Builders of packaging and handling machines need a compact servo axis that turns an arm or roller through any angle, stops it, and holds it when the power goes. The product is a right-angle servo gearmotor: a 200 W motor with a holding brake on a size 030 worm gearbox. It works indoors at 0 to 40 °C, among dust and splashes, and must know its position after a power cut.

It bolts down with M6 screws on 54 x 44 mm, its output axis 40 mm above the feet, or by either side face (55 mm spigot, four M6 on a 65 mm circle). The driven part clamps on a plain 30 mm shaft, 54 mm long beyond that spigot, ending in a 10 mm pin 12.5 mm long.

Gearbox and motor are also stocked as separate spares. The gearbox's motor face follows IEC 56 B14 (80 mm outside, 50 mm register, 65 mm circle). The motor's face is 60 mm square, with a 50 x 3 mm pilot, four M4 on a 70 mm circle and an 11 x 30 mm shaft. The drive runs on 230 V, gives 1.6 A continuously and 4.9 A at peak, switches 24 V for the brake, and takes M17 plugs.

The maker is a gear and motor workshop building 5,000 a year. It cannot grind worm threads, and its hobbing machine feeds only across a wheel's face.

| Target | Value |
|---|---|
| Ratio, output speed | 30 : 1, 100 rpm |
| Output torque | 12.5 N m continuous, 37 N m for starts and stops |
| Radial load, middle of the 30 mm shaft | 1.1 kN at 100 rpm |
| Load held without power | 30 N m |
| Play at the output | 1° at most |
| Length along the motor | 240 mm at most |
| Height above the feet | 125 mm at most |
| Mass with leads | 4 kg at most |
| Protection | IP54 |

The designer's answer:

Positions along the motor (x) are measured from the output axis, positions along the output shaft from the wheel's mid-plane.

**1. What the loads ask**

- 200 W at 3,000 rpm is 0.64 N m. Through 30 : 1 at an assumed efficiency of 65%, that gives 0.64 x 30 x 0.65 = 12.5 N m. The 37 N m peak needs 1.91 N m when running.
- The wheel's pitch radius will be 22.5 mm, so its teeth take 12.5 / 0.0225 = 556 N continuously and 1.64 kN at peak. The worm's bearing takes the same force as thrust.
- The radial load acts 58.5 mm from the wheel's mid-plane, outside both output bearings.

**2. One start and thirty teeth**

Size 030 fixes the centres at 30 mm. Module 1.5 with 30 teeth gives a 45 mm wheel and leaves 15 mm for the worm. Two starts and 60 teeth on the same diameters would halve the module to 0.75. The lead angle would stay at 5.7°, so nothing is gained in efficiency and the teeth are half as thick. Peak tooth shear is estimated at 55 MPa, against 100 MPa allowed by DIN 3996.

A lead angle of 5.7° is too steep to trust as self-locking, so the brake must hold the load by itself.

**3. Teeth that this shop can cut**

The worm is 16MnCr5, threaded soft and case-hardened. With no thread grinder, the journals are ground true to the hardened thread and the flanks are lapped.

A hob fed across the face would leave straight teeth, which touch the worm at a point. The teeth are therefore milled on an indexing head, to the shape that the worm sweeps. Their roots are 1.6 mm wide to admit an end mill. The milling time for 150,000 gaps a year is still to be worked out. Backlash is 0.22 mm, or 0.22 / 22.5 = 0.56° at the output.

**4. Bronze only where it slides**

An all-bronze wheel would put soft metal under the seal lips. A phosphor bronze rim sits on a ductile iron hub instead, pressed on with 0.05 mm. Bronze grows more than iron when hot, so I don't count on that fit: a 5 x 5 x 16 key carries the whole peak at 37 / 0.014 / (11 x 2) = 120 MPa, where the bronze yields at about 160. The hub's collar and a bearing's inner ring shut the rim in endways.

**5. Output bearings and stub shaft**

Two 16005 bearings stand 34 mm apart between centres. The nearer one carries 1.1 x 75.5 / 34 = 2.44 kN from the radial load, and about 3.4 kN with the peak tooth forces. Its static rating is about 4.7 kN.

The stub is 42CrMo4. Its 14 mm seat is weakest where the keyseat begins, just inside the hub, and bends there at up to 1,100 x 32 / 203 = 173 MPa. A washer and an M6 screw draw it in from the far side; a 1 mm gap behind the washer's spigot lets the screw pull the shoulder tight.

**6. Joining the motor**

- *Coupling:* it needs some 14 mm of worm shaft beyond the input seal, which ends at 48 mm, and the motor's 30 mm shaft begins only after that. The motor's face then stands at 92 mm and not 62, and the unit is some 248 mm long, which is over the limit.
- *Hollow worm (chosen):* the shaft enters the worm by 18 mm and drives it through a 4 mm key. Four bearings then lie on one line, so the registers must be true.

Face to face, the shaft would pass the floor of the worm's bore by 5 mm. A 7 mm stainless spacer leaves 2 mm free. A deeper bore would also work, but with the spacer another shaft length changes a plain plate and not the hardened worm. The M4 screws pass through motor flange, spacer and open slots in the gearbox flange to nuts.

The 6201 at the worm's far end takes thrust both ways, between a shoulder and a shimmed circlip. The 61904 at the input floats.

**7. Motor**

A cast can would have draft to bore away over the stator's whole length. The middle is therefore a 6063 extrusion, clamped between two A380 castings by four M3 x 90 screws. The stator has 12 teeth and fifty 0.5 mm laminations; the rotor has 8 poles. Cogging repeats every 15°, so the second row of magnets is turned by 7.5° to oppose the first.

**8. Brake on the fast shaft**

A brake of this size on the output would need thirty times the clamping force. On the rotor, six springs give 145 N over two faces: 2 x 0.28 x 145 x 0.0161 = 1.31 N m, or 39 N m at the output before any help from gear friction. At the wear limit it is still 38 N m. The lining's static friction is specified as 0.4 or more, so the parts that take the torque are reckoned with 1.9 N m.

The coil is estimated to pull 250 N across the new 0.15 mm gap and 154 N across 0.25 mm, when hot and at 21.6 V. That last margin is thin, so 0.25 mm is the wear limit.

**9. Position and leads**

A 20-bit absolute encoder sits on the rotor, and a battery keeps its turn count; it sits with the drive, so the buyer must confirm that there is one. The encoder cannot see play in the gearing. Each 7 mm lead has a brass ferrule crimped on and screwed to its cover, so the grommets only seal. The power lead ends in two keyed plugs and an earth lug under a separate outlet, and can be changed without opening the motor.

**10. Making**

- Gear case, output cover, input flange, motor flange, brake housing: A380 die castings with 0.5 mm of stock on machined faces. The case needs four slides, for its ends, top and base.
- Worm, hub, rim, shafts, spacer, brake body: turned. Bearing seats on worm, hub and motor shaft are ground.
- Laminations, brake armature, brake plate: stamped; the two brake parts are then ground flat.
- Rotor cores, brake hub: sintered.
- Encoder cover, power outlet, encoder frame, coil insulators: moulded PBT.
- Gaskets and labels: die-cut.
- Bought: bearings, seals, keys, circlips, screws, magnets, springs' wire, code disc, plugs.

**11. Assembly and service**

1. Key and press the rim on the hub, add the bearings, and put the wheel into the warmed case. Fit the cover and the two output seals.
2. Pass the worm in 3.4 mm above mesh, where it clears the wheel, and lower it. Press on its bearings; fit shim and circlips.
3. Fit the input flange, fill with 0.04 litre of oil and press in the end cap.
4. Wind the stator and shrink it into its housing. Build the rotor.
5. Slide the brake onto its hub in the open, with 24 V on the coil so that the free disc finds the square. Add rear bearing and brake housing.
6. Pass the stator over the rotor, fit the motor flange and tighten the tie screws. Add encoder, cover and outlet.
7. Bolt motor and spacer to the gearbox; fit the stub shaft.

The gearbox has no oil plug or breather, so the oil stays in for life.

**12. Check**

| Target | Verdict |
|---|---|
| 30 : 1, 100 rpm | Met: 3,000 / 30 |
| 12.5 and 37 N m | 37 N m is missed from rest: at a friction of 0.1, tan 5.7° / tan 11.4° = 50% gives 29 N m, so the motor must give 2.5 N m from the drive's 4.9 A, or the buyer take less. When running, to be tested: both rest on 65% efficiency, and the winding has no temperature sensor for the 40 °C case; the oil's heat from 70 W of loss is to be worked out |
| 1.1 kN radial | Not shown yet: the worst bearing has a static 3.4 of 4.7 kN, but the shaft's fatigue at its keyseat must be worked out with the notch, then tested |
| Hold 30 N m | Met: 38 N m with a worn lining at a friction of 0.28 |
| Play 1° | To be tested: teeth give 0.56°, keyways and the worm bearing's end play add some; if their tolerances sum to over 0.44°, the backlash must shrink |
| Length 240 mm | Met: 217.7 mm |
| Height 125 mm | Met: 110 mm, over the flange |
| Mass 4 kg | Estimated at 3.3 kg; to be weighed |
| IP54 | To be tested |
| Mounting, shafts, plugs | Met: feet 54 x 44, axis at 40; spigots 55, M6 on 65; stub 30 x 54, pin 10 x 12.5; gearbox face 80, 50, 65; motor 60 square, 50 x 3, 70, 11 x 30; M17 |

Weak spots still open:

- **Bearing life at full load without pause.** The thrust bearing sees an equivalent 0.85 kN: (7.3 / 0.85)³ = 630 million turns, about 3,500 h. The worst output bearing reaches about 4,200 h. Indexing duty is lighter, but the buyer has yet to name the hours wanted.
- **Brake release.** There is little pull to spare at the wear limit: 154 N against 145. It needs a stronger coil or a smaller limit.
- **Spacer joints.** They are bare metal without a gasket, and the likeliest place for water to enter. Their spigots need sealant before the IP54 test.
- **Balance.** The motor overhangs the feet, so the unit tips until it is bolted down and can trap a hand. The mounting instructions, still to be written, must therefore say to prop up the motor before letting go of the unit, and to leave the prop in place until the M6 screws are tight.

design.py (build123d, millimetres) builds the pieces and their assembly, and ends with product, the parts list, where each made piece names the folder of its shop programs. Its other words: bodies: what moves as one, the first standing still; joins: how the copies of a body hold; joints: a tree, each at 0 in the pose drawn; after: joints that move first; stops: copies that meet at the end of a range; couples: gears, screws, belts and cables; springs: their two ends; cables: drawn only; order: each copy with the way it comes from, and how far; show: about six seconds of the product at work; stands: false if it is held, hung or bolted down; mounted: what a wall, door or bench holds; in_place: wound, tied or threaded where it sits; carries: the load of its use; yearly: how many are made in a year; spec: the ratings, loads, sizes and flows of such a product; drives: what moves each axis; tools: tool points with their payload. Part 1 of 3:

FILE: design.py
"""Right-angle servo actuator: size 030 worm gearbox, 30 : 1, with a 200 W braked servo motor and a stub shaft."""

from functools import cache
from math import acos, atan2, copysign, cos, degrees, hypot, pi, radians, sin, sqrt, tan

from build123d import *


# ---- Axes. x runs along worm and motor from the point where they cross the output axis.
OUTPUT_HEIGHT = 40
CENTRES = 30
WORM_HEIGHT = OUTPUT_HEIGHT + CENTRES

# ---- General
DRAFT, CORE_DRAFT = 1.5, 2.5
STOCK = 0.5  # on cast faces that are machined
LEAD_IN = 0.5
EDGE = 0.3
HUB_PRESS, RIM_PRESS, SHRINK = 0.02, 0.05, 0.09  # the sintered rotor cores; the wheel's rim; the stator in its heated housing
RUBBER_GRIP = 0.25  # a seal's rim over its bore, DIN 3760
BEARING_GRIP, HOT_SEAT_GRIP = 0.01, 0.02  # k5 and m5 journals, N7 seats; P7 in the motor's flange, where it grips up to 95 C
SLIP = 0.04  # a spigot under its register
PITCH = {2.5: 0.45, 3: 0.5, 4: 0.7, 6: 1.0}
CLEARANCE = {2.5: 2.9, 3: 3.5, 4: 4.5, 6: 6.6}
DRILL_POINT = 140

# ---- Bearings and seals: bore, outside, width
OUTPUT_BEARING = (25, 47, 8)  # 16005
INPUT_BEARING = (20, 37, 9)  # 61904
THRUST_BEARING = (12, 32, 10)  # 6201
FRONT_BEARING = (12, 28, 8)  # 6001
REAR_BEARING = (8, 22, 7)  # 608
OUTPUT_SEAT_D = OUTPUT_BEARING[1] - BEARING_GRIP
OUTPUT_SEAL = (25, 47, 7)
INPUT_SEAL = (20, 30, 7)
CAP_WIDTH = 5
OUTPUT_SHIM, SUPPORT_RING, WORM_SHIM_BORE = (37, 0.3), (18, 1.2), 22  # DIN 988: bore and thickness; outside and thickness; bore
CORD, RING_DEPTH, RING_WIDTH = 1.5, 1.2, 2  # O-rings and their grooves

# ---- Worm gearing
MODULE, TEETH, PRESSURE_ANGLE = 1.5, 30, 20
LEAD = pi * MODULE
WHEEL_PITCH_D = MODULE * TEETH
WORM_PITCH_D = 2 * CENTRES - WHEEL_PITCH_D  # a lead angle of 5.7 degrees
WORM_TIP_D, WORM_ROOT_D = WORM_PITCH_D + 2 * MODULE, WORM_PITCH_D - 2.5 * MODULE
WORM_ROOT_GAP = LEAD / 2 - 2.5 * MODULE * tan(radians(PRESSURE_ANGLE))
BACKLASH = 0.22
RIM_WIDTH, RIM_BORE, RIM_D = 12, 28, 48.6
RIM_BOSS_D, RIM_BOSS_CHAMFER, RIM_KEY_Z = 40, 2.5, 3
THROAT_D = WHEEL_PITCH_D + 2 * MODULE
THROAT_R = CENTRES - THROAT_D / 2
WHEEL_ROOT_ARC, WHEEL_ROOT_GAP = WORM_TIP_D / 2 + 0.25 * MODULE, 1.6  # the roots clear the worm's tips, and are wide enough for an end mill

# ---- Keys to DIN 6885 A: width, length, depth in the shaft, depth in the hub
OUTPUT_KEY = (5, 36, 3, 2.3)
RIM_KEY = (5, 16, 3, 2.3)
MOTOR_KEY = (4, 12, 2.5, 1.8)
BRAKE_KEY = (3, 8, 1.8, 1.4)
CORE_KEY = (3, 16, 1.8, 1.4)
KEY_GRIP = 0.02  # P9 keyseats

# ---- Gear case: X along the worm, Y up, Z along the output toward the stub shaft, origin on the output axis
CASE_END, CASE_SIDE, CASE_BASE, CASE_TOP = 40, 28, -OUTPUT_HEIGHT, 57
RAIL_END, RAIL_SIDE, RAIL_BASE, RAIL_TOP = 38.5, 26, -39, 56
WINDOW_END, WINDOW_BASE, WINDOW_TOP = 35.5, -34.5, 51.5
PAD, PAD_INSIDE = 20, 17
SLOT, SLOT_X, SLOT_Z, SLOT_LOW, SLOT_HIGH = 6.5, 27, 22, -27, 44  # M6 feet on 54 x 44 and 71 x 44
WEB, CHEEK = 1.8, SLOT_Z - 6.5  # floors of the side pockets; the cheeks leave room for an M6 head or nut on its 12 mm washer
LEDGE_FAR, LEDGE_INPUT, LEDGE_TOP = -17, 5, 41  # where the cheeks end
CHANNEL, FIN, FIN_Z, TOP_FIN_Z = CHEEK - 2.5, 1.6, (-6.5, 0, 6.5), (-7.8, -2.6, 2.6, 7.8)
FIN_END, FIN_BASE, FIN_TOP, TROUGH_FLOOR = 37.5, -35.5, 55, 44
TROUGH_X, FIN_GAP_X = (-26.5, 29), (-6, 8)
SIDE_RIB, SIDE_RIB_Z = 1.6, 25.7
SIDE_RIBS = ((-36, -9, 34), (-36, -17.5, 26), (10, 36, 34), (17, 36, 26), (-36, -21, -16.2), (21, 36, -16.2))  # from x, to x, y
TOP_RIB = (-14, 18, 42)
WHEEL_BARREL_D, BOSS_D, WHEEL_ROOM_D, ROOM_FLOOR = 63, 56.8, 55, 12.5
FAR_BARREL_D, MID_BARREL_D, INPUT_BARREL_D, TUNNEL_D = 39, 33, 43, 26.5
SIDE_FACE, SPIGOT_D, SPIGOT_END = 29, 55, 31.5
LUG_CIRCLE, LUG_TAP, LUG_TAP_DEPTH, LUG_TIP = 65, 6, 9, 37.2
LUG_TIP_WIDTH, LUG_ROOT_WIDTH, LUG_CORE_D, LUG_CORE_DEPTH, LUG_MOUTH = 10, 16, 4.6, 13, 6.6
OUTPUT_BEARING_Z, SHOULDER_BORE, SEAL_Z = 13, 42, 23.5
CAP_RING_D, CAP_FACE, CAP_BOSS_D, CAP_HOLE_D, CAP_HOLE_CIRCLE, CAP_HOLE_DEPTH = 37, -39.5, 8, 4.4, 42, 9
CAP_X = CAP_FACE + EDGE
THRUST_SHOULDER_X = -21.5
SHIM, CIRCLIP, CIRCLIP_GROOVE_D, CIRCLIP_GROOVE = 0.5, 1.2, 33.7, 1.3  # DIN 472, 32 mm
THRUST_BEARING_X = THRUST_SHOULDER_X - THRUST_BEARING[2]
CIRCLIP_X = THRUST_BEARING_X - SHIM - CIRCLIP  # the groove's loaded wall: bearing, shim and clip fill the seat without play
INPUT_BEARING_X, INPUT_SHOULDER_X, INPUT_RING_D = 27, 26.8, 46
INPUT_SCREW, INPUT_SCREW_CIRCLE, INPUT_SCREW_LENGTH, INPUT_TAP_DEPTH = 4, 45, 12, 8.5
PLATE_SIZE, PLATE_R, PLATE_Y, PLATE_X, PLATE_THICK = (34, 26), 2, -4.2, -37.3, 0.3
RECESS, RELIEF_DRAFT, END_POCKET_Z, END_POCKET_Y = 1.2, 15, (19.3, 24), ((-6, 5.5), (-47, -30))
RAIL_EDGE_R, PAD_EDGE_R, WINDOW_R, LEDGE, CHANNEL_FLARE = 0.8, 1, 2.5, 3, 28
TOP_FIN, SPINE, TOP_POCKETS_X, TOP_POCKET_FLOOR, PLUG_BOSS = 2, 9, ((-35.5, -29.5), (31.5, 36)), 47, (8, 49)
INPUT_BOSS, INPUT_BOSS_X, INPUT_PAD_D = 9.2, 28, 6.6
BARREL_X, BARREL_STEP = (-19, -17, 18, 24), (15.5, 21)
LUG_ROOM, LUG_ROOM_ANGLES, SCREW_LUMP, EAR_RELIEF, SUMP_Y = (18, 16), (0, 180, 270), 27.3, 4.5, -10.5
LUG_ROOM_R = LUG_TIP + EDGE - LUG_ROOM[1] / 2
PLATE_POCKET_Z, PLATE_POCKET_Y, PLATE_POCKET_X = (1, 14), 3.2, -30  # cores the lug behind the nameplate

# ---- Output cover: z outward from its joint face
COVER_JOINT, COVER_SPIGOT_D, COVER_SPIGOT = 20, 56, 7
COVER_D, COVER_FLANGE, COVER_EAR_D, COVER_LUG_NOSE = 61.5, 3.5, 7.6, 6
COVER_SCREW, COVER_SCREW_LENGTH, COVER_SCREW_R, COVER_SCREW_ANGLES, COVER_TAP_DEPTH = 4, 10, 32.5, (20, 160, 224, 316), 7.6
COVER_RING_Z, COVER_SEAT_D, SPOT_D = -4.2, 62.4, 8

# ---- Input flange, IEC 56 B14: z from the case's face toward the motor
FLANGE_D, FLANGE_BACK, FLANGE_FACE, REGISTER_D, REGISTER = 80, 9, 15, 50, 3
FLANGE_SPIGOT, FLANGE_RING_Z, INPUT_SEAL_Z, FLANGE_THROAT_D = 3.8, -1.7, 1, 26
FLANGE_HUB_D, FLANGE_BOSS_D, FLANGE_BOSS_Z, FLANGE_RIB = (42, 50), (9, 12), 3.2, (2, 36)
FLANGE_SEAT_Z, FLANGE_SEAT_D, FLANGE_FUNNEL_D = 5, 8, 44
FLANGE_SLOT, FLANGE_SLOT_R, PRY_NOTCH = (6, 8), 32.5, (10, 3, 3)

# ---- Worm shaft: z is the product's x
WORM_ENDS, THREAD_END, FAR_COLLAR, INPUT_COLLAR = (-35.5, 50), 10, 17, 23
NECK_D, NECK_LENGTH, NECK_R = 11, 3, 1  # flanked at 45 degrees
NECK_START = THREAD_END + (WORM_TIP_D - NECK_D) / 2
NECK_END = NECK_START + NECK_LENGTH
FAR_COLLAR_Z, INPUT_COLLAR_Z = -NECK_END - (FAR_COLLAR - NECK_D) / 2, NECK_END + (INPUT_COLLAR - NECK_D) / 2
SHAFT_CLIP, SHAFT_CLIP_GROOVE = 1, (11.5, 1.1)  # DIN 471, 12 mm
WORM_BORE, WORM_BORE_END, KEYWAY_RELIEF = 11, 30, (15.4, 31, 34)

# ---- Wheel hub and output shaft
HUB_BORE, HUB_MOUTH, HUB_COLLAR = 14, 1, (33, 3)
STUB_D, STUB_LENGTH, PIN_D, PIN_LENGTH, SHOULDER_R = 30, 54, 10, 12.5, 0.8
SHAFT_SEAT, SHAFT_SCREW, SHAFT_SCREW_LENGTH, SHAFT_TAP_DEPTH, SHAFT_CENTRE_D = 58.5, 6, 20, 14, 7
END_WASHER, WASHER_SPIGOT = (22, 5), 3.5

# ---- Adapter plate
ADAPTER, ADAPTER_SPIGOT, ADAPTER_BORE = 7, 2.5, 30
ADAPTER_X = CASE_END + FLANGE_FACE

# ---- Motor frame, 60 square: pilot 50, four 4.5 holes on a 70 circle, shaft 11 x 30; pilot (h7) and shaft (h6) are both drawn SLIP under
FRAME, FLAT, FLUTE_R, FRAME_EDGE_R, FLANGE_CORNER_R = 60, 19.3, 8, 2, 5
PILOT, BOLT_CIRCLE, MOTOR_SCREW, MOTOR_SCREW_LENGTH, LOCK_WASHER = 3, 70, 4, 30, 1.2
MOTOR_FLANGE, STATOR_HOUSING, BRAKE_HOUSING = 7.5, 44, 40
GASKET, GASKET_FREE, GASKET_WEB, STOP_D = 0.5, 0.8, 3.2, 5  # closed-cell foam, squeezed until a stop round each screw seats
MOTOR_X = ADAPTER_X + ADAPTER
STATOR_HOUSING_X = MOTOR_X + MOTOR_FLANGE
BRAKE_HOUSING_X = STATOR_HOUSING_X + STATOR_HOUSING
REAR_X = BRAKE_HOUSING_X + BRAKE_HOUSING
CORNER_SCREW, TIE_AT, TIE_LENGTH, TIE_THREAD, TIE_NOTCH = 3, (26.5, 16), 90, 18, (6, 3)
FRAME_DRAFT = 0.75
SERRATION_AT, SERRATION_PITCH, SERRATIONS, SERRATION = 12.5, 0.8, 6, (0.7, 0.06)
MOTOR_SPIGOT, FRONT_SPIGOT_D, FLANGE_POCKET, FLANGE_LIP_D, FLANGE_LIP = 1.5, 53.5, (35, 49.4, 1.5), 22, 1.5
FRONT_CLIP_GROOVE_D = 29.4  # DIN 472, 28 mm
EXTRUDED_BORE, NOTCH, NOTCH_X, NOTCH_R = 52.8, 8.3, 107.3, 2  # the notch for the star board's tongue and the brake's wires is open to the rear
FRAME_PIN, FRAME_PIN_AT, FRAME_PIN_HOLE = (2, 8), TIE_AT[::-1], 4.5  # ISO 8752, in bare holes: one clocks each end shield and bonds it to earth

# ---- Stator and rotor: 12 teeth, 8 poles
STATOR_D, STATOR_BORE, LAMINATION, LAMINATIONS, STATOR_X = 55, 30, 0.5, 50, 78
STACK = LAMINATION * LAMINATIONS
SLOTS, TOOTH, YOKE_R, SHOE_R, SHOE_TIP_R, SLOT_OPENING = 12, 4.2, 23.8, 16.6, 15.9, 2
INSULATOR_D, INSULATOR, INSULATOR_RIM, INSULATOR_WALL = 52.5, 2.4, 6.5, 1.2  # 2.4 of creepage from wire to stack, to IEC 60664-1 at 230 V
PEG_R, PEG_HOLE_D, PEG = 25.2, 1.6, (1.5, 2)  # three holes clock the laminations on their stacking pins, and then take the insulators' pegs
LINER, LINER_LENGTH, SEPARATOR, SEPARATOR_R = 0.25, STACK + 2 * INSULATOR, (7, 34), 20.6
COIL_R, COIL_BUILD = (16.9, 23.3), (1.95, 3.65)
STAR_BOARD_D, STAR_BOARD_BORE, BOARD = 53, 31, 1.6
COIL_PIN_AT, COIL_PIN_D, COIL_HOLE_D = (21.5, 3.6), 0.7, 0.8
TONGUE_NECK, TONGUE_HEAD, PHASE_SOCKET_R, PHASE_HOLE_D = 8, (12.4, 6.8), 34, 1
STAR_BOARD_X = STATOR_X + STACK + INSULATOR_RIM
POLES, AIR_GAP, MAGNET, MAGNET_ARC, SKEW, GLUE = 8, 0.5, 2.5, 37, 7.5, 0.05
CORE_RIB, SLEEVE = (1.5, 0.8), 0.1
ROTOR_D = STATOR_BORE - 2 * AIR_GAP
CORE_D, CORE_BORE = ROTOR_D - 2 * MAGNET - 2 * GLUE, 14
SHAFT_REACH, SHAFT_COLLAR_D, MOTOR_KEY_X = 30, 16, 42
FRONT_BEARING_X = MOTOR_X - PILOT + FLANGE_LIP
FRONT_CLIP_X = FRONT_BEARING_X + FRONT_BEARING[2]

# ---- Brake, 24 V, 1.27 N m. At 120 C and 21.6 V its magnet pulls 250 N across the new gap, and 154 N at the wear limit of 0.25, against 145 N of springs
BRAKE_ROOM_D, REAR_WALL, BEARING_BOSS, WIRE_GROOVE = 52, 5, (28, 5.5), (4, 28, 26)
BRAKE_D, BRAKE_BODY, BRAKE_BORE, BRAKE_CIRCLE, BRAKE_COIL = 49, 25, 12, 42, (23, 35.5, 15.5)
BRAKE_GAP, ARMATURE, FRICTION_DISC, BRAKE_PLATE = 0.15, 3.3, 3, 1.8
BRAKE_PLATE_D, BRAKE_PLATE_BORE, FRICTION_DISC_D, SPACER_D, SPACER_BORE = 50, 19.5, 36.4, 5, 3.2
LINING_BORE, LINING_RELIEF = 28, 0.2  # the lining bears at a mean radius of 16.1
BRAKE_HUB, BRAKE_SQUARE, BRAKE_HUB_BORE, BRAKE_HUB_ROOM, HUB_LAND = 10, 14, 10, 0.6, 0.2
BRAKE_SCREW, BRAKE_SCREW_LENGTH, BRAKE_MOUNT_LENGTH, BRAKE_TAP_DEPTH = 3, 14, 10, 7
BRAKE_SCREW_ANGLES, BRAKE_MOUNT_ANGLES, SPRING_ANGLES = (90, 210, 330), (30, 150, 270), range(0, 360, 60)
SPRINGS = dict(wire=0.7, outer=4.5, active_coils=7, free_length=13.8, fitted_length=10)  # 145 N in all
SPRING_POCKET_D, BRAKE_LEAD_D, BRAKE_LEAD_Z, BRAKE_LEAD_ANGLE = 4.7, 3, 6, 270
BRAKE_BODY_X = REAR_X - REAR_WALL - BRAKE_BODY
ARMATURE_X = BRAKE_BODY_X - BRAKE_GAP - ARMATURE
FRICTION_DISC_X = ARMATURE_X - FRICTION_DISC
BRAKE_PLATE_X = FRICTION_DISC_X - BRAKE_PLATE
BRAKE_HUB_X = ARMATURE_X - BRAKE_HUB_ROOM - BRAKE_HUB
REAR_BEARING_X, WAVE_WASHER, REAR_HOLE_D = 143.5, 0.8, 15

# ---- Encoder
ENCODER_FRAME, ENCODER_D, ENCODER_CIRCLE, ENCODER_SCREW, ENCODER_SCREW_LENGTH = 10, 47, 40, 2.5, 16
ENCODER_SCREW_ANGLES, ENCODER_WALL, ENCODER_BOSS_D, ENCODER_PILOT, BOARD_HOLE_D = (60, 180, 300), 1.5, 5.6, 1.5, 2.7
ENCODER_HUB_X, ENCODER_SEAT, ENCODER_HUB, ENCODER_HUB_D, ENCODER_FLANGE = 155, (6, 4), 7, 10, (16, 5)
CODE_DISC, TURN_MAGNET, HUB_SCREW, HUB_SCREW_LENGTH = (30, 1), (14, 1), 3, 8

# ---- Encoder cover: z from its rim
HOOD_FRAME, HOOD, DOME, DOME_D, HOOD_ROOM_D, HOOD_WALL = 58.8, 19, 23.5, (56, 49), 52.5, 2
HOOD_X, GASKET_BORE = REAR_X + GASKET, ENCODER_D + 2
HOOD_SCREW_LENGTH, HOOD_TAP_DEPTH, HEAD_NOTCH = 25, 7, (6.5, 3.5)
SPOUT_WIDTH, SPOUT_DROP, SPOUT_KNEE, SPOUT_HEEL = 22, 40.5, 14, 33.5
SPOUT_WALL, SPOUT_PARTITION, WIRE_SLOT, GROMMET, SQUEEZE = 1.6, 1.2, 4, 5.5, 0.2
LEAD_D, ENCODER_LEAD_DROP = 7, 33.7
GRIPPED_D = 6.5  # a lead in its grommet

# ---- Anchorage of each lead: a ferrule crimped on its jacket, screwed to two bosses
FERRULE_BORE, FERRULE_D, FERRULE, FERRULE_FLANGE, CRIMPED_BORE, CRIMP_Z = 7.1, 8.1, 4.8, (9.6, 1), 6.3, (1.2, 2)
EAR_AT, EAR_D, EAR_HOLE_D = 7, 4.3, 2.4
ANCHOR_SCREW, ANCHOR_SCREW_LENGTH, ANCHOR_BOSS_D, ANCHOR_PILOT = 2.2, 6.5, 4.4, (1.75, 6)
SPOUT_FERRULE_Z, OUTLET_FERRULE_Z = 7.5, 4.4

# ---- Power outlet: z down from its rim, under the stator housing
OUTLET_X, OUTLET_SIZE, OUTLET_CROWN, OUTLET_WALL = 100, (33, 32, 12.5), (-14.5, 8, 26, 6), 1.8
OUTLET_SCREW, OUTLET_SCREW_LENGTH, OUTLET_SCREW_AT, OUTLET_SEAT, OUTLET_NOTCH = 2.5, 12, (-3.5, 12), 7.5, 6
POWER_LEAD_AT, POWER_GROMMET_D = (-8, 0), 8.5
EARTH_AT, EARTH_SCREW, EARTH_SCREW_LENGTH, EARTH_LUG, EARTH_WASHER = (106.5, -9.7), 3, 5, 0.6, (6, 0.6)
EARTH_ANGLE, EARTH_BARREL, BRAKE_SOCKET_AT = 155, 6.5, (105, 9.7)
PHASE_SOCKET = dict(size=(11.8, 5.8, 7), poles=3, pitch=3.96, pin=0.9, mated=9.8)
BRAKE_SOCKET = dict(size=(5.9, 4.5, 6), poles=2, pitch=2, pin=0.5, mated=8)
SOCKET_WALL, SOCKET_FLOOR = 0.7, 1.5

# ---- Labels and M17 plugs
FILM, LABEL_R = 0.15, 0.5
RATING_LABEL, DOME_LABEL, WARNING_LABEL, WARNING_LABEL_X = (17, 23), (36, 13), 18, 91.5
PLUG_D, PLUG_LENGTH, PLUG_RING_Z, PLUG_RING, PLUG_NECK_D = 20, 57, 39.5, 2.4, 16.6


# ---------------------------------------------------------------- sketch and feature helpers
def polar(radius, angle):
    return radius * cos(radians(angle)), radius * sin(radians(angle))


def turned_by(point, angle):
    c, s = polar(1, angle)
    return point[0] * c - point[1] * s, point[0] * s + point[1] * c


def pinwheel(point):
    return [turned_by(point, angle) for angle in range(0, 360, 90)]


TIE_POINTS, HOOD_POINTS = pinwheel(TIE_AT), pinwheel(TIE_AT[::-1])
BOLT_POINTS = pinwheel(polar(BOLT_CIRCLE / 2, 45))
LUG_POINTS = pinwheel((LUG_CIRCLE / 2, 0))
INPUT_SCREW_POINTS = pinwheel((INPUT_SCREW_CIRCLE / 2, 0))
COVER_SCREW_POINTS = [polar(COVER_SCREW_R, angle) for angle in COVER_SCREW_ANGLES]
BRAKE_SCREW_POINTS, BRAKE_MOUNT_POINTS, SPRING_POINTS = ([polar(BRAKE_CIRCLE / 2, angle) for angle in angles] for angles in (BRAKE_SCREW_ANGLES, BRAKE_MOUNT_ANGLES, SPRING_ANGLES))
ENCODER_SCREW_POINTS = [polar(ENCODER_CIRCLE / 2, angle) for angle in ENCODER_SCREW_ANGLES]
OUTLET_SCREW_POINTS = [(OUTLET_SCREW_AT[0], side * OUTLET_SCREW_AT[1]) for side in (-1, 1)]
PEG_POINTS = [polar(PEG_R, angle) for angle in (0, 120, 240)]
PHASE_PADS = [(k * PHASE_SOCKET["pitch"], -PHASE_SOCKET_R) for k in (-1, 0, 1)]
EAR_POINTS = [(side * EAR_AT, 0) for side in (-1, 1)]
SPOUT_ANCHOR, OUTLET_ANCHOR = Pos(0, -ENCODER_LEAD_DROP, SPOUT_FERRULE_Z), Pos(*POWER_LEAD_AT, OUTLET_FERRULE_Z) * Rot(0, 0, 90)


def lean(height, angle=DRAFT):
    return height * tan(radians(angle))


def chamfered(corners):
    """Corners (diameter, z), (diameter, z, chamfer) or (diameter, z, "R", radius), with each chamfer as its two ends."""
    plain = []
    for k, (d, z, *size) in enumerate(corners):
        if len(size) != 1:
            plain.append((d, z, *size[1:]))
            continue
        for other in (corners[k - 1], corners[(k + 1) % len(corners)]):
            share = size[0] / hypot((other[0] - d) / 2, other[1] - z)
            plain.append((d + (other[0] - d) * share, z + (other[1] - z) * share))
    return plain


def outline(corners):
    """A sketch through corners (x, y) or (x, y, radius)."""
    area = sum(a[0] * b[1] - a[1] * b[0] for a, b in zip(corners, [*corners[1:], corners[0]]))
    with BuildSketch() as sketch:
        Polygon(*[corner[:2] for corner in corners][:: 1 if area > 0 else -1], align=None)
        for radius in sorted({corner[2] for corner in corners if len(corner) > 2}):
            wanted = [Vector(*corner[:2]) for corner in corners if corner[2:] == (radius,)]
            fillet([v for v in sketch.vertices() if any((Vector(v) - w).length < 1e-4 for w in wanted)], radius)
    return sketch.sketch


def oblong(x0, x1, y0, y1, radius=0):
    return outline([(x, y, radius)[: 3 if radius else 2] for x, y in ((x0, y0), (x1, y0), (x1, y1), (x0, y1))])


def disc(diameter, at=(0, 0)):
    with BuildSketch() as sketch:
        Circle(diameter / 2)
    return Pos(*at) * sketch.sketch


def half_section(corners):
    """The sketch that is revolved about Z, from corners as for chamfered."""
    return Plane.XZ * outline([(d / 2, *rest) for d, *rest in chamfered(corners)])


def spun(corners):
    with BuildPart() as body:
        revolve(half_section(corners), Axis.Z)
    return body.part


def tube(bore, outside, z0, z1):
    return spun([(bore, z0), (outside, z0), (outside, z1), (bore, z1)])


def drafted(sketch, z0, z1, true_at=None, angle=DRAFT, edge=0):
    """A prism that narrows from z0 to z1, with the sketch's size at true_at (z0 if left out) and its narrow end rounded by edge."""
    way = Vector(0, 0, 1 if z1 > z0 else -1)
    neutral = Plane((0, 0, z0 if true_at is None else true_at), z_dir=way)
    with BuildPart() as prism:
        extrude(Plane.XY.offset(z0) * sketch, abs(z1 - z0), dir=way)
        draft([face for face in prism.faces() if abs(face.normal_at().Z) < 0.5], neutral, angle)
        if edge:
            fillet(prism.faces().sort_by(Axis((0, 0, 0), way))[-1].edges(), edge)
    return prism.part


def block(x0, x1, y0, y1, z0, z1, edge=0):
    with BuildPart() as body:
        extrude(Plane.XY.offset(min(z0, z1)) * oblong(x0, x1, y0, y1), abs(z1 - z0))
        if edge:
            fillet(body.edges(), edge)
    return body.part


def drill_depth(size, thread_depth):
    """Full-diameter depth of the drilled hole under a blind thread."""
    return thread_depth + 1.6 * PITCH[size]


def point_length(diameter):
    return diameter / 2 / tan(radians(DRILL_POINT / 2))


def tapped_hole(size, depth):
    """A blind tapped hole from z = 0 downward."""
    core, floor = size - PITCH[size], -drill_depth(size, depth)
    return spun([(0, 0), (size, 0), (size, -depth), (core, -depth), (core, floor), (0, floor - point_length(core))])


def centre_hole(mouth):
    """A 90 degree cone from z = 0 downward."""
    return spun([(0, 0), (mouth, 0), (0, -mouth / 2)])


def head_d(size):
    return 2.24 * size  # ISO 10642


def countersunk_hole(size, depth):
    """From z = 0 downward."""
    return spun([(0, 0), (head_d(size), 0), (CLEARANCE[size], (CLEARANCE[size] - head_d(size)) / 2), (CLEARANCE[size], -depth), (0, -depth)])


def moulded_hole(size, point, height):
    """A screw's hole from z = 0 up, left by a tapered pin of the upper half."""
    return drafted(disc(CLEARANCE[size], point), height, 0, height / 2, angle=0.6)


def ring_groove(spigot_d, z):
    """Corners of an O-ring groove in a spigot, with z rising."""
    floor = spigot_d - 2 * RING_DEPTH
    return [(spigot_d - SLIP, z - RING_WIDTH / 2), (floor, z - RING_WIDTH / 2), (floor, z + RING_WIDTH / 2), (spigot_d - SLIP, z + RING_WIDTH / 2)]


def key_plane(key, shaft_d, z):
    """The floor of a keyseat on the +X side of a shaft along Z."""
    return Plane((shaft_d / 2 - key[2], 0, z), x_dir=(0, 0, 1), z_dir=(1, 0, 0))


def keyseat(key, shaft_d, z):
    with BuildSketch(key_plane(key, shaft_d, z)) as sketch:
        SlotOverall(key[1], key[0] - KEY_GRIP)
    return sketch.sketch


def keyway(key, bore):
    return oblong(0, bore / 2 + key[3], -key[0] / 2, key[0] / 2)


# ---------------------------------------------------------------- gear case
ALONG_WORM = Plane((0, CENTRES, 0), x_dir=(0, 0, -1), z_dir=(1, 0, 0))  # x across the case, y up from the worm, z is the case's X
FROM_ABOVE = Plane((0, 0, 0), x_dir=(1, 0, 0), z_dir=(0, 1, 0))  # x is the case's X, y across it, z is the case's Y
CAP_HOLE_POINTS = [polar(CAP_HOLE_CIRCLE / 2, angle) for angle in (90, 210, 330)]
FOOT_SLOTS = [(x, y, 90) for x in (-SLOT_X, SLOT_X) for y in (CASE_BASE, CASE_TOP)] + [(-CASE_END, SLOT_LOW, 0), (-CASE_END, SLOT_HIGH, 0), (CASE_END, SLOT_LOW, 0)]  # x, y, direction of the bolt
FIN_GROOVES = list(zip((-CHANNEL, *[z + FIN / 2 for z in FIN_Z]), (*[z - FIN / 2 for z in FIN_Z], CHANNEL)))
WHEEL_BARREL = [(0, -COVER_JOINT - STOCK), (WHEEL_BARREL_D - 2 * lean(COVER_JOINT, 2), -COVER_JOINT - STOCK), (WHEEL_BARREL_D, 0), (WHEEL_BARREL_D - 2 * lean(BARREL_STEP[0], 2), BARREL_STEP[0]),
                (BOSS_D + 1, BARREL_STEP[1]), (BOSS_D, SIDE_FACE + STOCK), (SPIGOT_D + 2 * STOCK, SIDE_FACE + STOCK), (SPIGOT_D + 1.5 * STOCK, SPIGOT_END + STOCK), (0, SPIGOT_END + STOCK)]
WORM_BARREL = [(0, -WINDOW_END - 1), (FAR_BARREL_D, -WINDOW_END - 1), (FAR_BARREL_D, BARREL_X[0]), (MID_BARREL_D, BARREL_X[1]),
               (MID_BARREL_D, BARREL_X[2]), (INPUT_BARREL_D, BARREL_X[3]), (INPUT_BARREL_D, WINDOW_END + 1), (0, WINDOW_END + 1)]


def lug_outline(angle, nose=2):
    root = SPIGOT_D / 2 - 1.5
    corners = [(root, -LUG_ROOT_WIDTH / 2), (LUG_TIP, -LUG_TIP_WIDTH / 2, nose), (LUG_TIP, LUG_TIP_WIDTH / 2, nose), (root, LUG_ROOT_WIDTH / 2)]
    return outline([(*turned_by(corner, angle), *corner[2:]) for corner in corners])


def side_rib(x0, x1, y, tip):
    root = 1 if tip > 0 else -1
    return drafted(oblong(x0, x1, y - SIDE_RIB / 2, y + SIDE_RIB / 2, 0.7), root, tip, tip, edge=0.5)


def boss_tie(x, y):
    """Ties an upper boss of the cover to the end wall and the worm's barrel"""
    low = LEDGE_INPUT - 1 if x > 0 else y - COVER_EAR_D / 2 - EDGE
    return oblong(x - copysign(COVER_EAR_D, x), copysign(WINDOW_END + 1, x), low, y + COVER_EAR_D, 1)


def foot_slot(x, y, angle, side):
    """An open bolt slot through one wall of the frame."""
    mouth = SLOT / 2 + lean(CASE_SIDE + 1 - SLOT_Z)
    with BuildPart() as slot:
        with BuildSketch(Plane((x, y, side * SLOT_Z), x_dir=(0, 0, side), z_dir=(*polar(1, angle), 0))):
            Circle(SLOT / 2)
            add(outline([(0, -SLOT / 2), (CASE_SIDE + 1 - SLOT_Z, -mouth), (CASE_SIDE + 1 - SLOT_Z, mouth), (0, SLOT / 2)]))
        extrude(amount=7, both=True)
    return slot.part


@cache
def case_body():
    """The outside of the die casting: halves part along Z; four slides form the ends, the top and the base."""
    sides, reach = (-1, 1), WINDOW_END + 1
    with BuildPart() as case:
        # Frame with eight pads
        add(block(-RAIL_END, RAIL_END, RAIL_BASE, RAIL_TOP, -RAIL_SIDE, RAIL_SIDE, RAIL_EDGE_R))
        add([block(end * (CASE_END - PAD), end * CASE_END, y, y + PAD, side * PAD_INSIDE, side * CASE_SIDE, PAD_EDGE_R) for end in sides for y in (CASE_BASE, CASE_TOP - PAD) for side in sides])
        # Side pockets, and the cheeks that close the finned channels
        window = oblong(-WINDOW_END, WINDOW_END, WINDOW_BASE, WINDOW_TOP, WINDOW_R)
        add([drafted(window, side * (CASE_SIDE + 1), side * WEB, side * RAIL_SIDE, edge=1) for side in sides], mode=Mode.SUBTRACT)
        low_cheek = outline([(-reach, WINDOW_BASE - 1), (reach, WINDOW_BASE - 1), (reach, LEDGE_INPUT), (0, LEDGE_INPUT), (0, LEDGE_FAR), (-reach, LEDGE_FAR)])
        add([drafted(cheek, side, side * CHEEK, side * CHEEK) for cheek in (low_cheek, oblong(-reach, reach, LEDGE_TOP, WINDOW_TOP + 1)) for side in sides])
        # Lugs of the mounting face and side ribs; the ribs are lower under the cover
        add([drafted(lug_outline(angle), 1, SIDE_FACE + STOCK, SIDE_FACE) for angle in range(0, 360, 90)]
            + [side_rib(*rib, SIDE_RIB_Z) for rib in (*SIDE_RIBS, TOP_RIB)]
            + [side_rib(*rib, STOCK - COVER_JOINT) for rib in SIDE_RIBS if rib[2] > 0] + [side_rib(*TOP_RIB, -SIDE_RIB_Z)])
        # Bosses behind the holes in both ends, and for the cover's screws
        x, y = CAP_HOLE_POINTS[2]
        input_boss = oblong(INPUT_BOSS_X, RAIL_END - 1, CENTRES - INPUT_BOSS / 2, CENTRES + INPUT_BOSS / 2, 1)
        low_boss = oblong(INPUT_BOSS_X, RAIL_END - 1, LEDGE_INPUT - 1, CENTRES - (INPUT_SCREW_CIRCLE - INPUT_BOSS) / 2, 1)  # round the input flange's lowest screw
        cap_boss = oblong(-reach, CAP_FACE + CAP_HOLE_DEPTH + 2, CENTRES + y - CAP_BOSS_D / 2 - 1.5, CENTRES + y + CAP_BOSS_D / 2, 3)
        add([drafted(input_boss, side, side * RAIL_SIDE, side * RAIL_SIDE, edge=RAIL_EDGE_R) for side in sides]
            + [drafted(low_boss, 1, INPUT_BOSS / 2, INPUT_BOSS / 2, edge=RAIL_EDGE_R)]
            + [drafted(cap_boss, side, side * (x + CAP_BOSS_D / 2), side * x, edge=2.5) for side in sides]
            + [drafted(disc(COVER_EAR_D, point), -1, -COVER_JOINT - STOCK, -COVER_JOINT) for point in COVER_SCREW_POINTS]
            + [drafted(boss_tie(x, y), -1, STOCK - COVER_JOINT, -COVER_JOINT) for x, y in COVER_SCREW_POINTS if y > 0])
        # Finned channel between the feet and up both ends
        add([FROM_ABOVE * drafted(oblong(-2 * CASE_END, 2 * CASE_END, -CHANNEL, CHANNEL), RAIL_BASE - 0.1, FIN_BASE, FIN_BASE, angle=CHANNEL_FLARE)]
            + [FROM_ABOVE * drafted(oblong(-CASE_END, CASE_END, *groove), CASE_BASE, LEDGE_FAR - 4, FIN_BASE) for groove in FIN_GROOVES], mode=Mode.SUBTRACT)
        for end, ledge in ((-1, LEDGE_FAR), (1, LEDGE_INPUT)):
            floor, ceiling = CASE_BASE - CENTRES - 1, ledge - LEDGE - CENTRES
            add([ALONG_WORM * drafted(oblong(-CHANNEL, CHANNEL, floor, ceiling), end * CASE_END, end * FIN_END, end * FIN_END)]
                + [ALONG_WORM * drafted(oblong(*groove, floor, ceiling + EAR_RELIEF * (end > 0 and groove[0] > WEB)), end * CASE_END, end * PAD, end * FIN_END) for groove in FIN_GROOVES], mode=Mode.SUBTRACT)
        # Trough on top with a pocket at each corner
        add([FROM_ABOVE * drafted(oblong(*TROUGH_X, -CHANNEL, CHANNEL, 2), CASE_TOP, TROUGH_FLOOR, RAIL_TOP, edge=RAIL_EDGE_R)]
            + [FROM_ABOVE * drafted(oblong(*span, side * SPINE / 2, side * CHANNEL, 1.5), CASE_TOP, TOP_POCKET_FLOOR, RAIL_TOP) for span in TOP_POCKETS_X for side in sides], mode=Mode.SUBTRACT)
        # Top fins round a blind plug boss, and metal round the lower cover screws
        spans = ((TROUGH_X[0] - 1.5, FIN_GAP_X[0]), (FIN_GAP_X[1], TROUGH_X[1] + 1.5))
        add([FROM_ABOVE * drafted(oblong(*span, z - TOP_FIN / 2, z + TOP_FIN / 2, 0.9), TROUGH_FLOOR - 1, FIN_TOP, FIN_TOP, edge=0.6) for span in spans for z in TOP_FIN_Z]
            + [FROM_ABOVE * drafted(disc(PLUG_BOSS[0], (sum(FIN_GAP_X) / 2, 0)), TROUGH_FLOOR - 1, PLUG_BOSS[1], edge=1)]
            + [block(0, end * SCREW_LUMP, 0, -SCREW_LUMP, -CHANNEL - 1, FIN_Z[0]) for end in sides])
        # Barrels round wheel and worm
        add([spun(WHEEL_BARREL), ALONG_WORM * spun(WORM_BARREL)])
        # Bolt slots, nameplate recess, and shallow pockets in both ends
        w, h = PLATE_SIZE[0] / 2 + RECESS, PLATE_SIZE[1] / 2 + RECESS
        add([foot_slot(*slot, side) for slot in FOOT_SLOTS for side in sides]
            + [ALONG_WORM * drafted(oblong(-w, w, PLATE_Y - CENTRES - h, PLATE_Y - CENTRES + h, 1.5), -RAIL_END - 0.1, PLATE_X, PLATE_X, angle=RELIEF_DRAFT)]
            + [ALONG_WORM * drafted(oblong(side * END_POCKET_Z[0], side * END_POCKET_Z[1], *span, 1), end * (RAIL_END + 0.1), end * (RAIL_END - RECESS), angle=RELIEF_DRAFT)
               for end, span in zip(sides, END_POCKET_Y) for side in sides if (end, side) != (1, 1)], mode=Mode.SUBTRACT)
        # Rings with their bosses, round the cap and under the input flange
        add([ALONG_WORM * drafted(boss, PLATE_X + 0.1, CAP_FACE, CAP_FACE, angle=RELIEF_DRAFT) for boss in (disc(CAP_RING_D), *[disc(CAP_BOSS_D, point) for point in CAP_HOLE_POINTS])]
            + [ALONG_WORM * drafted(boss, RAIL_END - 1, CASE_END + STOCK, CASE_END) for boss in (disc(INPUT_RING_D), *[disc(INPUT_PAD_D, point) for point in INPUT_SCREW_POINTS])])
    return case.part


def cored(diameter, z_deep, z_mouth, angle=CORE_DRAFT):
    """Two corners of a cored bore that leaves stock at its mouth."""
    mouth = diameter - 2 * STOCK
    return [(mouth - 2 * lean(abs(z_mouth - z_deep), angle), z_deep), (mouth, z_mouth)]


@cache
def case_cores():
    """What the die's cores leave hollow: the wheel's room, the seal's bore, and the worm's tunnel from each end."""
    seat, out = OUTPUT_BEARING_Z + OUTPUT_BEARING[2] - STOCK, CASE_END + 1
    wheel = spun([(0, seat), *cored(OUTPUT_BEARING[1], seat, ROOM_FLOOR), (WHEEL_ROOM_D - 2 * lean(ROOM_FLOOR + COVER_JOINT), ROOM_FLOOR, 1), (WHEEL_ROOM_D, -COVER_JOINT - 1), (0, -COVER_JOINT - 1)])
    seal = spun([(0, SEAL_Z + STOCK), *cored(OUTPUT_SEAL[1], SEAL_Z + STOCK, SPIGOT_END + 1), (0, SPIGOT_END + 1)])
    far = spun([(0, 0), (TUNNEL_D, 0), (TUNNEL_D + 2 * lean(22), THRUST_SHOULDER_X - STOCK), *cored(THRUST_BEARING[1], THRUST_SHOULDER_X - STOCK, -out, 2), (0, -out)])
    near = spun([(0, 0), (TUNNEL_D, 0), (TUNNEL_D + 2 * lean(19), 19), (INPUT_BEARING[1] - 4.5, 24), (INPUT_BEARING[1] - 4.2, INPUT_SHOULDER_X + STOCK), *cored(INPUT_BEARING[1], INPUT_SHOULDER_X + STOCK, out), (0, out)])
    pins = [drafted(disc(CAP_HOLE_D, point), -out, CAP_FACE + CAP_HOLE_DEPTH, CAP_FACE, angle=3) for point in CAP_HOLE_POINTS]
    leads = [drafted(disc(LUG_CORE_D, point), SIDE_FACE + 1, SIDE_FACE - LUG_CORE_DEPTH, SIDE_FACE, angle=CORE_DRAFT) for point in LUG_POINTS]
    pocket = drafted(oblong(-PLATE_POCKET_Z[1], -PLATE_POCKET_Z[0], -CENTRES - PLATE_POCKET_Y, PLATE_POCKET_Y - CENTRES, 1.5), PLATE_X - 1, PLATE_POCKET_X, angle=3, edge=0.8)
    sump = lambda diameter, x: drafted(disc(diameter) & oblong(-diameter, diameter, -diameter, SUMP_Y), x, x / 2)  # lets the oil back to the wheel
    screw_leads = [drafted(disc(COVER_SCREW - 1, point), -COVER_JOINT - 1, COVER_TAP_DEPTH - COVER_JOINT, angle=CORE_DRAFT) for point in COVER_SCREW_POINTS]
    low_lead = drafted(disc(INPUT_SCREW - 1, INPUT_SCREW_POINTS[3]), out, CASE_END - INPUT_TAP_DEPTH, angle=CORE_DRAFT)  # cores the boss of the input flange's lowest screw
    return dict(back=[wheel, *screw_leads], front=[seal, *leads], far=[ALONG_WORM * core for core in (far, sump(THRUST_BEARING[1] - 2.6, THRUST_SHOULDER_X - 1), pocket, *pins)],
                near=[ALONG_WORM * core for core in (near, sump(INPUT_BEARING[1] - 4.8, INPUT_SHOULDER_X - 2), low_lead)])


def make_gear_case():
    seat_d, seat_end, top = OUTPUT_SEAT_D, OUTPUT_BEARING_Z + OUTPUT_BEARING[2], SPIGOT_END + 1
    register, thrust_d, groove_end = COVER_SPIGOT + STOCK - COVER_JOINT, THRUST_BEARING[1], CIRCLIP_X + CIRCLIP_GROOVE
    cover_screws = [Pos(x, y, -COVER_JOINT) * Rot(180, 0, 0) for x, y in COVER_SCREW_POINTS]
    with BuildPart() as case:
        add(case_body())
        add([core for cores in case_cores().values() for core in cores], mode=Mode.SUBTRACT)
        # Mounting face, spigot, seal bore and bearing seat
        front = spun([(SPIGOT_D - SLIP, SIDE_FACE), (2 * CASE_END, SIDE_FACE), (2 * CASE_END, top), (0, top), (0, ROOM_FLOOR), (seat_d + 2 * LEAD_IN, ROOM_FLOOR), (seat_d, ROOM_FLOOR + LEAD_IN),
                      (seat_d, seat_end), (SHOULDER_BORE, seat_end), (SHOULDER_BORE, SEAL_Z), (OUTPUT_SEAL[1], SEAL_Z), (OUTPUT_SEAL[1], SPIGOT_END, LEAD_IN), (SPIGOT_D - SLIP, SPIGOT_END, EDGE)])
        # Seat and register of the cover
        back = spun([(0, register), (COVER_SPIGOT_D, register), (COVER_SPIGOT_D, -COVER_JOINT, LEAD_IN), (COVER_SEAT_D, -COVER_JOINT), (COVER_SEAT_D, -CASE_SIDE), (0, -CASE_SIDE)])
        spot_faces = [place * tube(0, SPOT_D, 0, CASE_SIDE - COVER_JOINT) for place in cover_screws]
        # Worm bearing seats, circlip groove and the input face
        far = spun([(0, CAP_FACE), (thrust_d + 2 * LEAD_IN, CAP_FACE), (thrust_d, CAP_FACE + LEAD_IN), (thrust_d, CIRCLIP_X), (CIRCLIP_GROOVE_D, CIRCLIP_X), (CIRCLIP_GROOVE_D, groove_end),
                    (thrust_d, groove_end), (thrust_d, THRUST_SHOULDER_X), (0, THRUST_SHOULDER_X)])
        near = spun([(0, INPUT_SHOULDER_X), (INPUT_BEARING[1], INPUT_SHOULDER_X), (INPUT_BEARING[1], CASE_END, LEAD_IN), (FRAME, CASE_END), (FRAME, CASE_END + 1), (0, CASE_END + 1)])
        add([front, back, *spot_faces, ALONG_WORM * far, ALONG_WORM * near], mode=Mode.SUBTRACT)
        # Room in the rails for the cover's lugs
        with BuildSketch(Plane.XY.offset(-COVER_JOINT)):
            for angle in LUG_ROOM_ANGLES:
                with Locations(polar(LUG_ROOM_R, angle)):
                    SlotOverall(*LUG_ROOM, rotation=angle + 90)
        extrude(amount=COVER_JOINT - CASE_SIDE, mode=Mode.SUBTRACT)
        # Tapped holes
        add([Pos(x, y, SIDE_FACE) * hole for x, y in LUG_POINTS for hole in (tapped_hole(LUG_TAP, LUG_TAP_DEPTH), centre_hole(LUG_MOUTH))]
            + [place * tapped_hole(COVER_SCREW, COVER_TAP_DEPTH) for place in cover_screws]
            + [ALONG_WORM.location * Pos(x, y, CASE_END) * tapped_hole(INPUT_SCREW, INPUT_TAP_DEPTH) for x, y in INPUT_SCREW_POINTS], mode=Mode.SUBTRACT)
    return case.part


# ---------------------------------------------------------------- output cover and input flange
COVER_FACE, COVER_END = SIDE_FACE - COVER_JOINT, SPIGOT_END - COVER_JOINT
COVER_SHOULDER, COVER_SEAL_Z = OUTPUT_BEARING_Z + OUTPUT_BEARING[2] + OUTPUT_SHIM[1] - COVER_JOINT, SEAL_Z - COVER_JOINT
COVER_TURNED = [(COVER_SPIGOT_D - SLIP, -COVER_SPIGOT, LEAD_IN), *ring_groove(COVER_SPIGOT_D, COVER_RING_Z), (COVER_SPIGOT_D - SLIP, 0), (2 * LUG_TIP, 0), (2 * LUG_TIP, COVER_FACE),
                (SPIGOT_D - SLIP, COVER_FACE), (SPIGOT_D - SLIP, COVER_END, EDGE), (OUTPUT_SEAL[1], COVER_END, LEAD_IN), (OUTPUT_SEAL[1], COVER_SEAL_Z), (SHOULDER_BORE, COVER_SEAL_Z),
                (SHOULDER_BORE, COVER_SHOULDER), (OUTPUT_SEAT_D, COVER_SHOULDER), (OUTPUT_SEAT_D, -COVER_SPIGOT, LEAD_IN)]


def cover_casting():
    """Parted at the joint face."""
    low, face, top = -COVER_SPIGOT - STOCK, COVER_FACE + STOCK, COVER_END + STOCK
    with BuildPart() as casting:
        add([drafted(disc(COVER_D), -STOCK, COVER_FLANGE, edge=1), drafted(disc(COVER_SPIGOT_D + 2 * STOCK), -STOCK, low, low),
             drafted(disc(BOSS_D), -STOCK, face, face), drafted(disc(SPIGOT_D + 2 * STOCK), face, top, top)])
        ear = oblong(COVER_SPIGOT_D / 2 - 4, COVER_SCREW_R + COVER_EAR_D / 2, -COVER_EAR_D / 2, COVER_EAR_D / 2, COVER_EAR_D / 2 - 0.1)
        add([Rot(0, 0, angle) * drafted(ear, -STOCK, COVER_FLANGE) for angle in COVER_SCREW_ANGLES])
        add([drafted(lug_outline(angle, COVER_LUG_NOSE), -STOCK, face, COVER_FACE) for angle in range(0, 360, 90)])
        add([drafted(disc(LUG_CORE_D, point), face, -STOCK, angle=3) for point in LUG_POINTS], mode=Mode.SUBTRACT)
        revolve(half_section([(0, low), *cored(OUTPUT_BEARING[1], COVER_SHOULDER - STOCK, low)[::-1], (0, COVER_SHOULDER - STOCK)]), Axis.Z, mode=Mode.SUBTRACT)
        revolve(half_section([(0, top), *cored(OUTPUT_SEAL[1], COVER_SEAL_Z + STOCK, top)[::-1], (0, COVER_SEAL_Z + STOCK)]), Axis.Z, mode=Mode.SUBTRACT)
    return casting.part

def make_output_cover():
    with BuildPart() as cover:
        add(cover_casting())
        revolve(half_section(COVER_TURNED), Axis.Z, mode=Mode.INTERSECT)
        with Locations(*[(*point, COVER_FACE) for point in LUG_POINTS]):
            CounterSinkHole(LUG_TAP / 2, LUG_MOUTH / 2, counter_sink_angle=90)
        with Locations(*COVER_SCREW_POINTS):
            Hole(CLEARANCE[COVER_SCREW] / 2)
    return cover.part


FLANGE_FLOOR = FLANGE_FACE - REGISTER
INPUT_FLANGE_TURNED = [(INPUT_BEARING[1] - SLIP, -FLANGE_SPIGOT, EDGE), *ring_groove(INPUT_BEARING[1], FLANGE_RING_Z), (INPUT_BEARING[1] - SLIP, 0), (FLANGE_D + 2, 0), (FLANGE_D + 2, FLANGE_FACE),
                       (REGISTER_D, FLANGE_FACE, LEAD_IN), (REGISTER_D, FLANGE_FLOOR), (FLANGE_FUNNEL_D, FLANGE_FLOOR), (INPUT_SEAL[1], INPUT_SEAL_Z + INPUT_SEAL[2]), (INPUT_SEAL[1], INPUT_SEAL_Z),
                       (FLANGE_THROAT_D, INPUT_SEAL_Z), (FLANGE_THROAT_D, -FLANGE_SPIGOT / 2), (INPUT_BEARING[1] - 5, -FLANGE_SPIGOT)]


def pry_notches():
    width, depth, height = PRY_NOTCH
    notch = drafted(oblong(FLANGE_D / 2 - depth, FLANGE_D / 2 + 2, -width / 2, width / 2, 1), FLANGE_FACE + STOCK, FLANGE_FACE - height, angle=3)
    return [Rot(0, 0, angle) * notch for angle in (0, 180)]


def input_flange_casting():
    """Parted at the motor's face."""
    low, top, floor = -FLANGE_SPIGOT - STOCK, FLANGE_FACE + STOCK, FLANGE_FLOOR + STOCK
    thick, reach = FLANGE_RIB
    with BuildPart() as casting:
        add(drafted(disc(FLANGE_D), top, FLANGE_BACK, FLANGE_FACE, edge=1))
        revolve(half_section([(0, low), (INPUT_BEARING[1] + 1.6 * STOCK, low), (INPUT_BEARING[1] + 2 * STOCK, -STOCK), (FLANGE_HUB_D[0], -STOCK), (FLANGE_HUB_D[1], FLANGE_BACK), (0, FLANGE_BACK)]), Axis.Z)
        # Four screw bosses, each with a rib to the disc
        for point in INPUT_SCREW_POINTS:
            add([drafted(disc(FLANGE_BOSS_D[0], point), FLANGE_BACK, -STOCK, 0, angle=3), drafted(disc(FLANGE_BOSS_D[1], point), FLANGE_BACK, FLANGE_BOSS_Z, FLANGE_BOSS_Z, angle=3, edge=1)])
        foot = (INPUT_SCREW_CIRCLE + FLANGE_BOSS_D[1]) / 2 - 1
        rib = drafted(oblong(0, reach, -thick / 2, thick / 2), FLANGE_BACK, 0, FLANGE_BOSS_Z, angle=3) & spun([(2 * foot, FLANGE_BOSS_Z + 1), (2 * reach, FLANGE_BACK), (2 * foot, FLANGE_BACK)])
        with PolarLocations(0, 4):
            add(rib)
        # Open slots for the motor's screws, and two pry notches
        slot = disc(FLANGE_SLOT[0], (FLANGE_SLOT_R, 0)) + outline([(FLANGE_SLOT_R, -FLANGE_SLOT[0] / 2), (FLANGE_D / 2 + 1, -FLANGE_SLOT[1] / 2), (FLANGE_D / 2 + 1, FLANGE_SLOT[1] / 2), (FLANGE_SLOT_R, FLANGE_SLOT[0] / 2)])
        with PolarLocations(0, 4, 45):
            add(drafted(slot, FLANGE_BACK, top), mode=Mode.SUBTRACT)
        add(pry_notches(), mode=Mode.SUBTRACT)
        # Cored register, seal bore and screw seats
        revolve(half_section([(0, top), *cored(REGISTER_D, floor, top)[::-1], (FLANGE_FUNNEL_D - 2 * STOCK, floor), *cored(INPUT_SEAL[1], INPUT_SEAL_Z + STOCK, INPUT_SEAL_Z + INPUT_SEAL[2] + STOCK)[::-1],
                              (0, INPUT_SEAL_Z + STOCK)]), Axis.Z, mode=Mode.SUBTRACT)
        revolve(half_section([(0, low), (INPUT_BEARING[1] - 6, low), (FLANGE_THROAT_D - 3 * STOCK, -FLANGE_SPIGOT / 2), (0, -FLANGE_SPIGOT / 2)]), Axis.Z, mode=Mode.SUBTRACT)
        add([drafted(disc(FLANGE_SEAT_D, point), top, FLANGE_SEAT_Z, FLANGE_SEAT_Z) for point in INPUT_SCREW_POINTS], mode=Mode.SUBTRACT)
    return casting.part


def make_input_flange():
    with BuildPart() as flange:
        add(input_flange_casting())
        revolve(half_section(INPUT_FLANGE_TURNED), Axis.Z, mode=Mode.INTERSECT)
        with Locations(*INPUT_SCREW_POINTS):
            Hole(CLEARANCE[INPUT_SCREW] / 2)
    return flange.part


def make_nameplate():
    with BuildPart() as plate:
        with BuildSketch():
            RectangleRounded(*PLATE_SIZE, PLATE_R)
        extrude(amount=PLATE_THICK)
    return plate.part


# ---------------------------------------------------------------- worm, wheel and output shaft
FAR_JOURNAL, INPUT_JOURNAL, HUB_JOURNAL = (bearing[0] + BEARING_GRIP for bearing in (THRUST_BEARING, INPUT_BEARING, OUTPUT_BEARING))
CLIP_FACE_Z = THRUST_BEARING_X - SUPPORT_RING[1]
CLIP_GROOVE_Z = CLIP_FACE_Z - SHAFT_CLIP  # the groove's loaded wall; its spare width lies under the support ring
CLIP_GROOVE_END = CLIP_GROOVE_Z + SHAFT_CLIP_GROOVE[1]
CENTRE_HOLE = (3, 1.5)  # 90 degree spot for the tailstock
WORM_GROOVE_Z = -LEAD / 4  # where a groove crosses +X, so that a thread faces the wheel at z = 0
WORM_TURNED = [(0, WORM_ENDS[0] + CENTRE_HOLE[1]), (CENTRE_HOLE[0], WORM_ENDS[0]), (FAR_JOURNAL, WORM_ENDS[0], LEAD_IN), (FAR_JOURNAL, CLIP_GROOVE_Z), (SHAFT_CLIP_GROOVE[0], CLIP_GROOVE_Z),
               (SHAFT_CLIP_GROOVE[0], CLIP_GROOVE_END), (FAR_JOURNAL, CLIP_GROOVE_END), (FAR_JOURNAL, THRUST_SHOULDER_X), (FAR_COLLAR, THRUST_SHOULDER_X, EDGE), (FAR_COLLAR, FAR_COLLAR_Z),
               (NECK_D, -NECK_END, "R", NECK_R), (NECK_D, -NECK_START, "R", NECK_R), (WORM_TIP_D, -THREAD_END), (WORM_TIP_D, THREAD_END), (NECK_D, NECK_START, "R", NECK_R), (NECK_D, NECK_END, "R", NECK_R),
               (INPUT_COLLAR, INPUT_COLLAR_Z), (INPUT_COLLAR, INPUT_BEARING_X, EDGE), (INPUT_JOURNAL, INPUT_BEARING_X), (INPUT_JOURNAL, WORM_ENDS[1], 2 * LEAD_IN), (WORM_BORE, WORM_ENDS[1], LEAD_IN),
               (WORM_BORE, KEYWAY_RELIEF[2]), (KEYWAY_RELIEF[0], KEYWAY_RELIEF[2]), (KEYWAY_RELIEF[0], KEYWAY_RELIEF[1]), (WORM_BORE, KEYWAY_RELIEF[1]), (WORM_BORE, WORM_BORE_END), (0, WORM_BORE_END)]


def make_worm_shaft():
    """One right-hand start with straight flanks (ZA). After hardening, the journals are ground true to them, and they are lapped to Ra 0.4 in place of profile grinding"""
    root, rise = WORM_ROOT_D / 2, (WORM_TIP_D - WORM_ROOT_D) / 2 + 0.3
    flank = WORM_ROOT_GAP / 2 + lean(rise, PRESSURE_ANGLE)
    with BuildPart() as turn:
        with BuildLine() as path:
            Helix(LEAD, LEAD, WORM_PITCH_D / 2)
        sweep(Plane.XZ * outline([(root, -WORM_ROOT_GAP / 2), (root + rise, -flank), (root + rise, flank), (root, WORM_ROOT_GAP / 2)]), path.line, is_frenet=True)
    middle = NECK_START + NECK_LENGTH / 2
    with BuildPart() as threaded:
        revolve(half_section([corner for corner in WORM_TURNED if abs(corner[1]) < middle] + [(NECK_D, middle), (0, middle), (0, -middle), (NECK_D, -middle)]), Axis.Z)
        for k in range(-3, 4):
            add(Pos(0, 0, WORM_GROOVE_Z + k * LEAD) * turn.part, mode=Mode.SUBTRACT)
    with BuildPart() as worm:
        revolve(half_section(WORM_TURNED), Axis.Z)
        Cylinder(WORM_TIP_D, 2 * middle, mode=Mode.SUBTRACT)
        add(threaded.part)
        extrude(Plane.XY.offset(KEYWAY_RELIEF[2]) * keyway(MOTOR_KEY, WORM_BORE), WORM_ENDS[1] - KEYWAY_RELIEF[2], mode=Mode.SUBTRACT)
    return worm.part


def wheel_root(z):
    """Radius of the wheel's root at z from its mid-plane."""
    return CENTRES - sqrt(WHEEL_ROOT_ARC**2 - z**2)


def flank_angle(radius, z, side):
    """From the middle of a tooth gap to one flank: the farthest that the worm's thread, with its backlash, reaches on this radius as the wheel rolls past it."""
    advance = lambda depth: LEAD * atan2(z, depth) / (2 * pi)
    arc, pitch = acos(min(wheel_root(z) / radius, 1)), WHEEL_PITCH_D / 2
    reached = [side * advance(CENTRES - radius) / pitch + WHEEL_ROOT_GAP / 2 / radius]
    for k in range(-50, 51):
        at = arc * k / 50
        depth = CENTRES - radius * cos(at)
        half_thread = LEAD / 4 + BACKLASH / 2 - lean(hypot(depth, z) - WORM_PITCH_D / 2, PRESSURE_ANGLE)
        reached.append(side * (at - (radius * sin(at) - side * half_thread - advance(depth)) / pitch))
    return side * degrees(max(reached))


def gap_section(z):
    """The tooth gap on +X, at z from the mid-plane."""
    root, mouth = wheel_root(z), RIM_D / 2 + EDGE
    radii = [root + (mouth - root) * share for share in (0, 0.12, 0.25, 0.4, 0.6, 0.8, 1)]
    first, second = ([polar(radius, flank_angle(radius, z, side)) for radius in radii] for side in (-1, 1))
    with BuildSketch(Plane.XY.offset(z)) as gap:
        with BuildLine():
            Spline(*first)
            Line(first[-1], second[-1])
            Spline(*second[::-1])
            Line(second[0], first[0])
        make_face()
    return gap.sketch
